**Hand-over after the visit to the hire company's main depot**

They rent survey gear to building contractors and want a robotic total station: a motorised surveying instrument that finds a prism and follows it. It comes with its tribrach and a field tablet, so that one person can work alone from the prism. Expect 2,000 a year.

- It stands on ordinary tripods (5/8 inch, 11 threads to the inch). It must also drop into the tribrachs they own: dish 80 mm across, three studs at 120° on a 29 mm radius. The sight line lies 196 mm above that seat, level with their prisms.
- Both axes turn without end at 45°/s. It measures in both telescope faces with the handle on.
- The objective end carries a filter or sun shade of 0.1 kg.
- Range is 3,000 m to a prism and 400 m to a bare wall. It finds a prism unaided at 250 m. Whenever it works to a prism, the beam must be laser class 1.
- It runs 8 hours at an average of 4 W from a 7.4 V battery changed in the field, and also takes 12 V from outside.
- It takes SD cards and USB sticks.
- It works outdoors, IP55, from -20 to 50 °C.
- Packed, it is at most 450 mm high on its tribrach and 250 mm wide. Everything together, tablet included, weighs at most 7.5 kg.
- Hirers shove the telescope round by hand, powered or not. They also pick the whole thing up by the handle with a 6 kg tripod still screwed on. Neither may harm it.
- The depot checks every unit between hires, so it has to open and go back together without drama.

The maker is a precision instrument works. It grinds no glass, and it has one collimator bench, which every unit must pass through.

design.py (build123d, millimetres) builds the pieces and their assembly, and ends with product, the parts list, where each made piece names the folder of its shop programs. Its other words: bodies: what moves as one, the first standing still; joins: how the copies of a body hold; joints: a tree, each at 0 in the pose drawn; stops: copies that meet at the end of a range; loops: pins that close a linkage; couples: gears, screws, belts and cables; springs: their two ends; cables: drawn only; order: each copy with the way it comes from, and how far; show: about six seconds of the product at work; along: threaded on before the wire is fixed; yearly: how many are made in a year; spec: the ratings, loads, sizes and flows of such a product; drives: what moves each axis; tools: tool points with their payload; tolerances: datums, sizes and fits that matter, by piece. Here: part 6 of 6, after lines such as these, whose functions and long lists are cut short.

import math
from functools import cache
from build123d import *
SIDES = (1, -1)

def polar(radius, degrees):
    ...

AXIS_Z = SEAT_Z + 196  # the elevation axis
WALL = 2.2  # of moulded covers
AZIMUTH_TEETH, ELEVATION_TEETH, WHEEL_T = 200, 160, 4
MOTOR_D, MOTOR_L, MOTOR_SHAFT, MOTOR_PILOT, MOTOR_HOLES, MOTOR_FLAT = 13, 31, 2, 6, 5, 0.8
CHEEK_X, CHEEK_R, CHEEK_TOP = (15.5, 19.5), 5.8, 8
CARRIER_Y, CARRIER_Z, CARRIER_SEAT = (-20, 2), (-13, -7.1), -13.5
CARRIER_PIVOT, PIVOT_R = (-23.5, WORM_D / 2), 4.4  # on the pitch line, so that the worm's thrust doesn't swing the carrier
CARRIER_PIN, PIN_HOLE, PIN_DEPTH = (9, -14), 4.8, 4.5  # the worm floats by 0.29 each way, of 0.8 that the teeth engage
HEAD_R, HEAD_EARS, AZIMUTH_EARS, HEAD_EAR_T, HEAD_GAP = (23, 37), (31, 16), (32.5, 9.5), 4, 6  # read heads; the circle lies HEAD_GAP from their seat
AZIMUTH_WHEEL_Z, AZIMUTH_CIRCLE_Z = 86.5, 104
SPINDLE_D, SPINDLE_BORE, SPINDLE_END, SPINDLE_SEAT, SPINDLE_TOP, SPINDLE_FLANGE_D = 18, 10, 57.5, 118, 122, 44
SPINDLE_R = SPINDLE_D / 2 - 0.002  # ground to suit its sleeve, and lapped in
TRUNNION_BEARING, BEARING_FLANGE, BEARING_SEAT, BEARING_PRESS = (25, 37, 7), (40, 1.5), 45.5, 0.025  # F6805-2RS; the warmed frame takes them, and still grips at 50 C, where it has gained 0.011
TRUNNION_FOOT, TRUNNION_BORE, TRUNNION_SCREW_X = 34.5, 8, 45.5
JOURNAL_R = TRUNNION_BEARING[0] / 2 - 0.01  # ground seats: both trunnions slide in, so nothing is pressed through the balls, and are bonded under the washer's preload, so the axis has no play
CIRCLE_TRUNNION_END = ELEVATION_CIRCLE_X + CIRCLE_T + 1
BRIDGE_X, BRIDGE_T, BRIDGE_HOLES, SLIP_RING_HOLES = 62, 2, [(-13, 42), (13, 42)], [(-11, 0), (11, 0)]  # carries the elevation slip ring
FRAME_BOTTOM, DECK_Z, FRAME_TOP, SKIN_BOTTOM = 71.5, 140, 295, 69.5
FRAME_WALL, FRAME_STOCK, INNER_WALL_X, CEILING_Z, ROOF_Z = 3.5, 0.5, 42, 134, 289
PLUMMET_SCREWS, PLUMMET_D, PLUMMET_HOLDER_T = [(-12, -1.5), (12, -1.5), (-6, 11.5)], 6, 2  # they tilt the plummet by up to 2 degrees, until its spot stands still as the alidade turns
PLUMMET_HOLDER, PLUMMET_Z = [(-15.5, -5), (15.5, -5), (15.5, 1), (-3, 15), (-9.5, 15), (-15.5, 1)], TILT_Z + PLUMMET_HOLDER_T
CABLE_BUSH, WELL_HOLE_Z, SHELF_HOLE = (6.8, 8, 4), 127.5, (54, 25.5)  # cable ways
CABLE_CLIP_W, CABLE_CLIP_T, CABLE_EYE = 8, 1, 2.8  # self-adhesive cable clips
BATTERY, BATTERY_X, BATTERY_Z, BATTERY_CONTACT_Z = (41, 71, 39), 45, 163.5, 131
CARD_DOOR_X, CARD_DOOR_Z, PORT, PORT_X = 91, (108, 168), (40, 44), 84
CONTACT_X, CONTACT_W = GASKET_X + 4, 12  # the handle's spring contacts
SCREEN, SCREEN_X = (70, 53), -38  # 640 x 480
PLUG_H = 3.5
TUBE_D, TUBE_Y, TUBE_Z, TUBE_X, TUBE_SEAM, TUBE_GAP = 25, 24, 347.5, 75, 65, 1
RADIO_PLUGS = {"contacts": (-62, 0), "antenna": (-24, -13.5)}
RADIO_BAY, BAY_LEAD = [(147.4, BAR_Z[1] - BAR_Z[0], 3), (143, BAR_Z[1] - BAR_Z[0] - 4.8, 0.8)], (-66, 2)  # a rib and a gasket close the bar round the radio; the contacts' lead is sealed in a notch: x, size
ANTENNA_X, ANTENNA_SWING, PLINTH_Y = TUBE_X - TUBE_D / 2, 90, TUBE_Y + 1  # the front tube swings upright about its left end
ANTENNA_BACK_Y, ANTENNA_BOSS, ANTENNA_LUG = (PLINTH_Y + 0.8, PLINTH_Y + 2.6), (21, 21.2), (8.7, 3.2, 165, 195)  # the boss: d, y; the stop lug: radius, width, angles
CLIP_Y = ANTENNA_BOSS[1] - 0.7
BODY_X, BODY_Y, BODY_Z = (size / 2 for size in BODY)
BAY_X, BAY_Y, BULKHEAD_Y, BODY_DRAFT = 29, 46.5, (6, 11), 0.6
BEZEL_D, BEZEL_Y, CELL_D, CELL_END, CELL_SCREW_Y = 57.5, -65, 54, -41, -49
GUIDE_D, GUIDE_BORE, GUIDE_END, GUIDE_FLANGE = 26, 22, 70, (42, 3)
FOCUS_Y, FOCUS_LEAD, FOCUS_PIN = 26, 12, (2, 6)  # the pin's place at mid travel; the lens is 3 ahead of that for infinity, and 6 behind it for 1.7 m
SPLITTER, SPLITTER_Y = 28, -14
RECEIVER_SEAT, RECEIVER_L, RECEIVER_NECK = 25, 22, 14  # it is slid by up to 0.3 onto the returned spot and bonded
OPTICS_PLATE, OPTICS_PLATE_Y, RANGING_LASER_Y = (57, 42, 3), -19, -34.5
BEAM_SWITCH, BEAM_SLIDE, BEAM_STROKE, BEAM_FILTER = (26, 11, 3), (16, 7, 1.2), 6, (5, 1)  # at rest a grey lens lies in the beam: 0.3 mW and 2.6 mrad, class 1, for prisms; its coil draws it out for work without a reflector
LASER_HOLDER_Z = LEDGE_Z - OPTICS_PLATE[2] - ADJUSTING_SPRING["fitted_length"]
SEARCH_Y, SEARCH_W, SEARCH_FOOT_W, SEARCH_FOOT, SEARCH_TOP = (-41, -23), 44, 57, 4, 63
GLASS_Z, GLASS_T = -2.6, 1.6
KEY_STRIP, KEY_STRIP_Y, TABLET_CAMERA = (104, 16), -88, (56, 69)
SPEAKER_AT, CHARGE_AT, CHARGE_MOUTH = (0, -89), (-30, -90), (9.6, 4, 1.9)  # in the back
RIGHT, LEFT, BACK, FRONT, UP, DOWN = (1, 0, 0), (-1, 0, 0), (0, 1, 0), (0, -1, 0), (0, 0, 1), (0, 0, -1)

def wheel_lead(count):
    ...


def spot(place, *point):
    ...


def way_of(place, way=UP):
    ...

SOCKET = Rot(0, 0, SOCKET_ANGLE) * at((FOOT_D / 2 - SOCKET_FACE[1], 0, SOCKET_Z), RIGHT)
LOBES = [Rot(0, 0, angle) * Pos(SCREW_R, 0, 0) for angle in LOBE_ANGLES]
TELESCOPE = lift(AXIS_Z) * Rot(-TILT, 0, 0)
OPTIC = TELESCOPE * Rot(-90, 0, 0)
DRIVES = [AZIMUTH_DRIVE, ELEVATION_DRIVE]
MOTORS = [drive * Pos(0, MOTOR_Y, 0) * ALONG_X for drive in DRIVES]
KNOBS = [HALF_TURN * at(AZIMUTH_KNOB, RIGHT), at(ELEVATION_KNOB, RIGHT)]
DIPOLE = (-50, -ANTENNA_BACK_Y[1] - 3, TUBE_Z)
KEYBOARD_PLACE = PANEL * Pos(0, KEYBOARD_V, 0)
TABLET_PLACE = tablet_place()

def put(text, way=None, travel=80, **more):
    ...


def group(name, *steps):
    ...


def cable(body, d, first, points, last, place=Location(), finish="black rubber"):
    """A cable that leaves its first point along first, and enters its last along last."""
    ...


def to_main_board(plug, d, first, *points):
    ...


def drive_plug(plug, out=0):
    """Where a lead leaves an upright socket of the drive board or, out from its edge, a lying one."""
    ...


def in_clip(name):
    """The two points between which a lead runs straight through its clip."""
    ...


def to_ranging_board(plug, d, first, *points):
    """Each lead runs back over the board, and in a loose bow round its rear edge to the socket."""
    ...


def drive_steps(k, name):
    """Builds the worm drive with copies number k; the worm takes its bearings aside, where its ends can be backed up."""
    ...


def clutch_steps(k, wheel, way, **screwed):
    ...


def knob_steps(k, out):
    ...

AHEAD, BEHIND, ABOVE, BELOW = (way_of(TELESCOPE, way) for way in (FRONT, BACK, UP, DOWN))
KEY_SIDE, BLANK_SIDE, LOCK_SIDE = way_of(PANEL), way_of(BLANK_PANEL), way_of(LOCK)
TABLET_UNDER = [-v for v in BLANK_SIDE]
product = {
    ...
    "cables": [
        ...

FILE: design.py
        to_main_board("plummet", 1.2, BACK, (0, PLUMMET_D / 2 + 1, PLUMMET_Z + 1), (-0.8, 13, 130.2), (-1.5, 22, 128.7), (-1.5, 31, 128.7)),
        to_main_board("tilt sensor", 1.5, BACK, (6, -9.3, 131), (5.8, 4, 130.8), (3.5, 14, 130.3), (1.5, 22, 128.7), (1.5, 31, 128.7)),
        to_main_board("azimuth head 1", 1.8, BACK, (0, HEAD_R[1], 109)),
        to_main_board("azimuth head 2", 1.8, RIGHT, (7, -35, 105), (19, -34, 107), (28, -21, 112.5), (30, 0, 113), (27.5, 24, 112.5), (18, 45, 112)),
        to_main_board("drive board", 2.6, DOWN, drive_plug("main board", 3), (48, 0.5, 113), (40, 3, 110.5), (33, 12, 112), (30, 30, 114)),
        to_main_board("card reader", 2, LEFT, (PORT_X - WALL - 10, 6, 126), (62, 6.5, 121), (53, 7.5, 112), (43, 10, 112), (35, 16, 116), (33.5, 32, 120)),
        to_main_board("azimuth knob", 1.6, RIGHT, spot(KNOBS[0], 0, 0, -6.5), (-76, 3, 91), (-71, 6, 103), (-61, 7, 109.3), (-46, 8, 109.3), (-37, 13.5, 109.2), (-34.5, 24, 108), (-35, 41, 109)),
        to_main_board("elevation head 1", 1.8, DOWN, (-57, 35.5, AXIS_Z - 7), (-55, 32.3, 222), (-47, 25, 215.5), *in_clip("elevation head 1"), (-45.5, 26.4, 198), (-50, 27, 180), (-56, 27.5, 134), (-55, 22, 119), (-47, 12, 113), (-37, 10, 112), (-30, 18, 111.5), (-25, 38, 111)),
        to_main_board("elevation head 2", 1.8, DOWN, (-57, -35.5, AXIS_Z - 7), (-55, -32.3, 222), (-47, -25, 215.5), *in_clip("elevation head 2"), (-45.5, -26.4, 198), (-50, -27, 180), (-56, -27.5, 134), (-55, -22, 119), (-47, -11, 114), (-37, -3, 114), (-32, 10, 114.5), (-29, 34, 114)),
        to_main_board("telescope", 2, LEFT, (-BRIDGE_X - BRIDGE_T - 10, 0, AXIS_Z), (-80.5, 6, 240), (-76, 15, 237), (-68, 17, 231), *in_clip("telescope"), (-65.5, 21, 211), (-63, 26.6, 201), (-61, 26.8, 185), (-61, 27.5, 134), (-59, 21, 119), (-49, 11, 117), (-38, 10, 118), (-32, 18, 119), (-29, 34, 120)),
        to_main_board("handle", 1.8, BACK, (-CONTACT_X, CONTACT_W / 2, FRAME_TOP - 3.4), (-74, 13, 288), (-76, 19, 268), (-81.5, 20, 240), *in_clip("handle"), (-78, 22.5, 213), (-72.5, 26.5, 202), (-69, 26.6, 186), (-66, 27.3, 150), (-65, 27.8, 129), (-63.5, 22, 120.5), (-52, 11.5, 120.5), (-40, 11, 122), (-34.5, 19, 123), (-34, 36, 123)),
        cable("azimuth", 2.4, RIGHT, [(2.8 - BATTERY_X, 0, BATTERY_CONTACT_Z), (-34.5, -6, 129), (-31, -24, 126), (-22, -40, 122), (0, -43, 120), (22, -40, 118), (31, -24, 114), (36, -15.5, 111), (45, -13.5, 111), drive_plug("battery", 5)], UP, finish="red rubber"),
        cable("azimuth", 1.8, BACK, [spot(MOTORS[0], 0, 0, CHEEK_X[0] - MOTOR_L), (56.5, 22.5, 88.5), (*SHELF_HOLE, 96), (*SHELF_HOLE, 105), (52.5, 19.5, 112.5), drive_plug("azimuth motor", 3)], UP),
        cable("azimuth", 1.8, FRONT, [spot(MOTORS[1], 0, 0, CHEEK_X[0] - MOTOR_L), (62, -23, 188), (68, -22, 178), (64, -13, 171), drive_plug("elevation motor")], LEFT),
        cable("azimuth", 1.6, DOWN, [
            spot(KNOBS[1], 0, -6.6, -CABLE_CLIP_T - CABLE_EYE / 2), *in_clip("knob"), (82, -7, 171), (79, -19, 159), (79, -21, 140), (79.2, -20.5, 125), *in_clip("knob's slack"),
            (74, -1, 119.5), (63, 0, 125), (57.5, 3, 137), (57.3, 6, 150), (59.5, 9.5, 163), drive_plug("elevation knob")], LEFT),
        cable("azimuth", 0.3, FRONT, [(SCREEN_X, -29, 14.6), (SCREEN_X, -34, 14.4), (SCREEN_X, -35.9, 12.6), (SCREEN_X, -34, 10.8), (SCREEN_X, -29, 10.8)], BACK, KEYBOARD_PLACE, "#b87818 plastic"),
        cable("handle", 1.8, UP, [(-CONTACT_X, 0, FRAME_TOP + 4), (-76.5, 1, 313), (-74, 1.5, 323), (BAY_LEAD[0], 1.5, 331), (BAY_LEAD[0], 1.5, 337), (*RADIO_PLUGS["contacts"], TUBE_Z - 3 - PLUG_H)], UP),
        {"d": 1.1, "finish": "black rubber", "through": [
            ["handle", [*RADIO_PLUGS["antenna"], TUBE_Z], LEFT], ["handle", [10 - ANTENNA_X, RADIO_PLUGS["antenna"][1], TUBE_Z], LEFT], ["handle", [-ANTENNA_X, -CLIP_Y + 2, TUBE_Z], FRONT], ["antenna", [-ANTENNA_X, -ANTENNA_BACK_Y[1] - 0.5, TUBE_Z], FRONT],
            ["antenna", [4 - ANTENNA_X, DIPOLE[1] - 1.4, TUBE_Z], RIGHT], ["antenna", DIPOLE, RIGHT]]},
        cable("elevation", 2, RIGHT, [(8 - CIRCLE_TRUNNION_END, 0, 0), (-31, 0, 0), (-24.5, -1.5, 5.5), (-26.5, -3, 15.5)], UP, TELESCOPE),
        to_ranging_board("slip ring", 2, FRONT, (-27, -10.5, 20), (-25, -17, 15), (-22.5, -20, 2), (-20.5, -20, -12), (-20.3, -20, -21), (-19.5, -11, -32), (-19, 2, -37)),
        to_ranging_board("guide light", 1.2, BACK, (-15, SEARCH_Y[1] + 4, 46), (-17, -12, 41), (-19, -16, 26), (-18.5, -22, 0), (-18.5, -22, -19), (-20, -20, -32), (-20.5, -9, -40), (-22.5, 3, -41)),
        to_ranging_board("fan laser", 1.2, BACK, (-3.5, SEARCH_Y[1] + 4, 52), (-8, -10, 47), (-16, -11, 30), (-17, -19, 0), (-17, -19.3, -19), (-16.5, -13, -30), (-14.5, 0, -37)),
        to_ranging_board("fan receiver", 1.2, BACK, (11.5, SEARCH_Y[1] + 4, 51), (14, -11, 45), (18, -15, 28), (18, -21.5, 0), (18, -21.5, -19), (17, -16, -32), (15, 0, -39)),
        to_ranging_board("camera", 1.8, RIGHT, (8, SPLITTER_Y, 36), (17, -18.5, 32), (21, -19, 18), (20.5, -19.3, 0), (20.3, -19.5, -20), (19.8, -11, -31), (20, 2, -37)),
        to_ranging_board("laser", 1.2, DOWN, (0, RANGING_LASER_Y, LASER_HOLDER_Z - OPTICS_PLATE[2] - 10), (3, -31, -40.5), (9, -19, -42), (8, 0, -40)),
        to_ranging_board("beam switch", 1.4, BACK, (-12, RANGING_LASER_Y + BEAM_SWITCH[1] / 2, -18.5), (-12.5, -24, -22.5), (-12.5, -22, -30), (-11.5, -14, -37), (-7, 2, -39)),
        to_ranging_board("receiver", 2, BACK, (0, SPLITTER_Y + RECEIVER_NECK / 2, -35), (0, 4, -36)),
        cable("elevation", 1, LEFT, [(-4, RANGING_LASER_Y, -31), (-9, -31, -31.5), (-6.5, -25.5, -32), (0, SPLITTER_Y - RECEIVER_NECK / 2, -33)], BACK, TELESCOPE, "#e0c020 plastic"),  # the reference fibre
        cable("tablet", 2, BACK, [(15, 13, -16), (15, 20, -16.5), (15, 25, -21.3)], DOWN, TABLET_PLACE, "red rubber"),
        cable("tablet", 1.6, UP, [(*CHARGE_AT, -22.5), (-30, -86, -14), (-30, -76, -11), (-30, 12, -11), (-30, 22, -14), (-30, 25, -21.3)], DOWN, TABLET_PLACE),
        cable("tablet", 0.3, DOWN, [(30, 20, -5.5), (36, 22, -13), (42, 24, -21.3)], DOWN, TABLET_PLACE, "#b87818 plastic"),
        cable("tablet", 0.3, DOWN, [(0, KEY_STRIP_Y, GLASS_Z), (2, -87, -7), (20, -78, -10), (42, -62, -12), (47, -58, -21.3)], DOWN, TABLET_PLACE, "#b87818 plastic"),
        cable("tablet", 0.3, DOWN, [(*TABLET_CAMERA, -6), (53, 65, -13), (50, 62, -21.3)], DOWN, TABLET_PLACE, "#b87818 plastic"),
        cable("tablet", 1, RIGHT, [(14, -89, -26), (32, -87, -25), (42, -76, -22)], BACK, TABLET_PLACE),
    ],
    "order": [
        *[group(f"foot screw {k}", put(f"Foot screw-{k}"), put(f"Foot ball-{k}", DOWN, 10)) for k in (1, 2, 3)],
        group(
            "base", put("Base plate"), put("Tripod nut", UP), put("Vee pad*3", UP, 15), *[put(f"@foot screw {k}", UP) for k in (1, 2, 3)], put("Spring plate", UP), put("Spring plate screw*3", UP), put("Foot knob*3", UP)),
        group("lock", put("Lock shaft"), put("Lock knob", LOCK_SIDE, 15)),
        group(
            "tribrach", put("Tribrach body"), put("Foot bush*3", DOWN, 40), put("Bubble mount, Bubble vial", UP, 20), *[put(f"Lock spring-{k}", DOWN, 30) for k in (3, 2, 1)],
            put("Lock ring", DOWN, 30), put("Lock ring screw*3", DOWN, 30), put("@lock", LOCK_SIDE, 30), put("Lock set screw", DOWN, 15), put("@base", DOWN, 40),
            put("Stop washer*3", UP, 20), put("Stop screw*3", UP, 20), put("Foot cap*3", UP, 20), *[put(f"Play screw-{k + 1}", way_of(lobe, RIGHT), 15) for k, lobe in enumerate(LOBES)]),
        *drive_steps(1, "azimuth drive"),
        *drive_steps(2, "elevation drive"),
        group(
            "foot", put("Foot"), put("Foot seal", UP, 10), put("Axis sleeve", UP, 20), put("Sleeve screw*4", UP), put("Labyrinth ring", UP, 50), *clutch_steps(1, "Azimuth wheel", UP),
            put("Circle hub", UP, 25), put("Encoder circle", UP, 15), put("Ball*16", UP, 10)),  # the balls are set in grease
        group("slip ring", put("Azimuth slip ring stator, Azimuth slip ring rotor"), put("Inlet fuse", UP, 20), put("Plummet window", DOWN, 10)),
        group("cam", put("Cam tube"), put("Focus seal", BEHIND, 30), put("Guide seal", BEHIND, 20)),
        group("focus", put("Focus cell"), put("Focus lens", AHEAD, 15), put("Focus plunger", BELOW, 10)),
        group("objective", put("Objective cell"), put("Objective lens", AHEAD, 30), put("Lens ring", AHEAD, 20), put("Emitter mirror", BEHIND, 20)),
        group("reticle", put("Reticle cell"), put("Reticle", BEHIND, 15)),
        group("camera", put("Camera tube"), put("Relay lens", BELOW, 15), put("Aiming camera", ABOVE, 10)),
        group("laser", put("Laser holder"), put("Ranging laser", BELOW, 15)),
        group("plummet", put("Plummet holder"), put("Laser plummet", UP, 15)),
        group(
            "ranging optics", put("Optics plate"), put("Cable bush*3-4", ABOVE, 10), put("Beam lens, Splitter prism", ABOVE, 15), put("@camera", ABOVE, 10),
            put("Beam switch, Beam slide, Beam filter", BELOW, 15), put("Ranging receiver, Adjusting spring*7-9", BELOW, 15), put("@laser", BELOW, 15), put("Laser screw*3", ABOVE, 15)),
        group("search unit", put("Search block"), put("Guide light, Fan laser, Fan receiver", BEHIND, 30), put("Fan lens", AHEAD, 10)),
        group("upper cap", put("Upper cap"), put("Search window", AHEAD, 10), put("Sight, Sight lens", ABOVE, 10), put("Sight screw*2", ABOVE, 20)),
        group("lower cap", put("Lower cap"), put("Sight-2, Sight lens-2", BELOW, 10), put("Sight screw*3-4", BELOW, 20)),
        group(
            "telescope", put("Telescope body"), put("Cable bush-2", LEFT, 10), put("Guide tube", AHEAD, 140), put("Guide screw*3", AHEAD), put("@focus", AHEAD, 100), put("Focus pin", ABOVE, 40),
            put("@cam", BEHIND, 66, lead=FOCUS_LEAD, at=spot(OPTIC)), put("Erecting prism", BEHIND, 40), put("Eyepiece mount", BEHIND, 20),
            put("@reticle", BEHIND, 20), *[put(f"Reticle screw-{k + 1}", way_of(OPTIC, (*polar(1, 90 * k), 0)), 10) for k in range(4)], put("Focus ring", BEHIND, 30),
            put("Eyepiece sleeve, Eyepiece barrel, Eyepiece lens", BEHIND, 15), put("Eyepiece grip", BEHIND, 20), put("Telescope plug", ABOVE, 25),
            put("@ranging optics", BELOW), put("Standoff*4", BELOW, 40), put("@objective", AHEAD, 40), put("Cell set screw", ABOVE, 15), put("Ranging board", BELOW, 20), put("Shield", BELOW, 20),
            put("Shield screw*4", BELOW, 25), put("@search unit", ABOVE, 20), put("Search block screw*2", ABOVE, 50),  # all eight leads are now plugged in, from below
            put("Eyepiece ring", BEHIND, 25),  # once the reticle and the laser are set on the collimator
            put("Cap gasket-2", BELOW, 50), put("@lower cap", BELOW, 50), put("Cap screw*5-8", BELOW, 60)),
        group("port side", put("Port cover"), *knob_steps(2, RIGHT), put("Card reader", LEFT, 40), put("Cable clip*5-6", LEFT, 30), put("Card door", RIGHT, 20)),
        group("battery side", put("Battery cover"), *knob_steps(1, LEFT), put("Battery contacts", RIGHT, 15), put("Handle contacts", UP, 15), put("Cable clip-4", RIGHT, 50), put("Door gasket", LEFT, 30)),
        group("door", put("Battery door"), put("Battery pad", RIGHT, 15), put("Latch seal", LEFT, 15), put("Door latch", LEFT, 25), put("Latch tongue", RIGHT, 15), put("Tongue washer", RIGHT, 15), put("Tongue screw", RIGHT, 20)),
        group("keyboard back", put("Keyboard back"), put("Keyboard insert*6", KEY_SIDE, 15)),
        group("keyboard face", put("Keyboard front"), *[put(name, [-v for v in KEY_SIDE], 15) for name in ("Display tape", "Display", "Keypad", "Main board", "Main board screw*4")]),
        group("handle rear", put("Handle rear shell"), put("Light pipe*4", BACK, 20), put("Handle contacts-2", FRONT, 20), put("Radio board", FRONT, 60), put("Radio gasket", FRONT, 40), put("Long spacer*4, Short spacer*2", FRONT, 50), put("Handle screw*6", BACK, 25)),
        group("antenna", put("Antenna back"), put("Antenna, Antenna pivot", FRONT, 20), put("Antenna cover", FRONT, 20)),
        group("handle front", put("Handle front shell"), put("Antenna seal", FRONT, 10), put("@antenna", FRONT, 20), put("Antenna clip", path=[[10, 0, 0], [0, 40, 0]])),
        group(
            "instrument", put("Frame"), put("Cable bush", path=[[0, -10, 0], [0, 0, 200]]), put("Cable bush-5", DOWN, 40), put("Spindle", DOWN), put("Spindle screw*4", DOWN),
            put("Circle guard", DOWN), put("Guard screw*4", DOWN), put("Carrier pin", DOWN), put("@azimuth drive", DOWN), put("Pivot screw", DOWN),

            put("@foot", DOWN, lead=wheel_lead(AZIMUTH_TEETH), at=[0, 0, 0]), *[put(name, DOWN, 40) for name in ("Thrust washer", "Axis spring", "Stop collar", "Spindle circlip")],
            put("Azimuth encoder head", BACK, 60), put("Azimuth encoder head-2", FRONT, 60), put("Azimuth head screw*4", UP, 200), put("Bottom pan", DOWN, 50), put("Pan screw*4", DOWN, 50),
            put("Power socket", way_of(SOCKET), 40), put("@slip ring", DOWN, 40), put("Slip ring screw*3", DOWN, 30), put("Stud*3", DOWN, 20),  # the socket is screwed home before its lead is plugged in
            put("Adjusting spring*6, Deck seal", UP, 200), put("Tilt sensor", UP, 200), put("@plummet", UP, 200), put("Tilt screw*3, Plummet screw*3", UP, 200),  # both are set now, on a bench supply, with the alidade turning
            put("Deck plate", UP, 200), put("Deck screw*4", UP, 200), put("Bubble mount-2, Bubble vial-2", UP, 200),
            put("Trunnion seal", RIGHT, 50), put("Trunnion seal-2", LEFT, 50), put("Trunnion bearing outer, Trunnion bearing inner", RIGHT, 40), put("Trunnion bearing outer-2, Trunnion bearing inner-2", LEFT, 40),
            put("@telescope", UP, 160), put("Drive trunnion", RIGHT, 45), put("Trunnion screw*3", RIGHT, 60), put("Preload washer", LEFT, 30), put("Circle trunnion", LEFT, 45), put("Trunnion screw*4-6", LEFT, 60),
            put("Carrier pin-2", RIGHT, 40), put("@elevation drive", RIGHT, 40), put("Pivot screw-2", RIGHT, 40), *clutch_steps(2, "Elevation wheel", RIGHT, lead=wheel_lead(ELEVATION_TEETH), at=[0, 0, AXIS_Z]),
            put("Cable clip*2", LEFT, 30), put("Encoder circle-2, Elevation encoder head*2", LEFT, 30), put("Head screw*4", LEFT, 40), put("Slip ring bridge", LEFT, 20), put("Bridge screw*2, Cable clip-3", LEFT, 20),
            put("Elevation slip ring stator, Elevation slip ring rotor", LEFT, 30), put("Stator screw*2", LEFT, 20),
            put("Cap gasket", ABOVE, 50), put("@upper cap", ABOVE, 50), put("Cap screw*4", ABOVE, 60),  # once the slip ring's lead is in the telescope's plug
            put("Drive board", RIGHT, 40), put("Drive board screw*4", RIGHT, 40),
            put("Side gasket-2", LEFT, 20), put("@battery side", LEFT, 50), put("Cover screw*4-6", LEFT, 50),  # its leads are drawn through the open base, the battery's on to the drive board
            put("Side gasket", RIGHT, 20), put("@port side", RIGHT, 30), put("Cover screw*3", RIGHT, 50), put("Sole pad*2", UP, 15),
            put("Panel gasket", KEY_SIDE, 20), put("@keyboard back", KEY_SIDE, 30), put("Panel screw*4", KEY_SIDE, 30), put("Keyboard gasket", KEY_SIDE, 30),  # the leads hang out of its cable way
            put("@keyboard face", KEY_SIDE, 30), put("Keyboard screw*4, Tie screw*2", KEY_SIDE, 30), put("Panel gasket-2", BLANK_SIDE, 20), put("Blank cover", BLANK_SIDE, 20), put("Panel screw*5-8", BLANK_SIDE, 20),
            put("Battery", LEFT), put("@door", LEFT, 45),
            put("Latch bracket*2", UP, 20), put("Bracket screw*4", UP, 40), put("Latch button-1, Latch button-3", BACK, 30), put("Latch spring*2", FRONT, 50), put("Latch button-2, Latch button-4", FRONT, 30),
            put("@handle rear", BACK), put("@handle front", FRONT), put("Handle screw*7-12", FRONT, 25)),
        put("@tribrach"), put("@instrument", UP, 30),  # with the lock knob turned open, as the battery's door goes on with its latch open
        group("tablet face", put("Tablet front"), put("Panel tape", BLANK_SIDE, 15), put("Touch panel, Display bed, Tablet display", BLANK_SIDE, 15), put("Key strip, Tablet camera", BLANK_SIDE, 15)),
        group(
            "tablet", put("Tablet back"), put("Tablet computer, Tablet battery, Tablet speaker, Charging socket", BLANK_SIDE, 40), put("Tablet board screw*4, Tablet gasket", BLANK_SIDE, 40), put("@tablet face", BLANK_SIDE, 30),
            put("Tablet screw*6", TABLET_UNDER, 40), put("Right bumper, Left bumper-2", RIGHT, 40), put("Left bumper, Right bumper-2", LEFT, 40)),
        put("@tablet", FRONT, 100),
    ],
    "show": [
        {"move": {"tablet": 120, "antenna": ANTENNA_SWING}, "seconds": 0.8},
        {"move": {"azimuth": 200}, "seconds": 2, "steady": True},
        {"move": {"azimuth": 150, "elevation": -25}, "seconds": 1},
        {"move": {"focus ring": 120}, "seconds": 0.5},
        {"move": {"azimuth": 330, "elevation": -155}, "seconds": 2},
    ],
    "tolerances": {  # the frame's bearing seats hold the two axes square within 2 minutes, the telescope's seats its sight line within 3; the calibration in both faces takes out that much
        "Frame": {"general": "ISO 2768-mK", "datums": [[25, 0, SPINDLE_SEAT], [0, SPINDLE_D / 2, SPINDLE_SEAT + 2]], "features": [
            *[{"at": [s * INNER_WALL_X, TRUNNION_BEARING[1] / 2, AXIS_Z], "size": "JS5", "position": 0.04, "ra": 0.8} for s in SIDES],
            *[{"at": spot(drive, *place, CARRIER_SEAT - 2), "position": 0.1} for drive in DRIVES for place in (CARRIER_PIVOT, CARRIER_PIN)]]},
        "Telescope body": {"general": "ISO 2768-mK", "datums": [[BODY_X - 4, -BODY_Y, 0], [CELL_D / 2, 3 - BODY_Y, 0]], "features": [
            {"at": [CELL_D / 2, 3 - BODY_Y, 0], "size": "H7"}, {"at": [GUIDE_D / 2, sum(BULKHEAD_Y) / 2, 0], "size": "H7", "position": 0.04},
            *[{"at": [s * (TRUNNION_FOOT + 0.7), TRUNNION_BEARING[0] / 2 + 0.01, 0], "size": "H7", "position": 0.04} for s in SIDES],
            *[{"at": [s * TRUNNION_FOOT, 0, -9], "place": 0.02} for s in SIDES]]},
        "Spindle": {"general": "ISO 2768-fH", "features": [{"at": [SPINDLE_R, 0, AZIMUTH_WHEEL_Z], "size": [-0.005, 0], "ra": 0.2}]},
        "Axis sleeve": {"general": "ISO 2768-fH", "features": [{"at": [SPINDLE_D / 2, 0, AZIMUTH_WHEEL_Z], "size": [0, 0.005], "ra": 0.2}]},
        **{f"{side} trunnion": {"general": "ISO 2768-fH", "features": [{"at": [JOURNAL_R, 0, INNER_WALL_X], "size": "js5", "ra": 0.4}]} for side in ("Drive", "Circle")},
    },
    "spec": {"grams": 6700, "volts": 7.4, "watts": 4, "run_hours": 8, "ip": 55, "celsius": [-20, 50], "use": "outdoor"},  # instrument with one keyboard 5000, battery 200, tribrach 800, tablet 700; the set's second battery, 200 more, isn't modelled
}
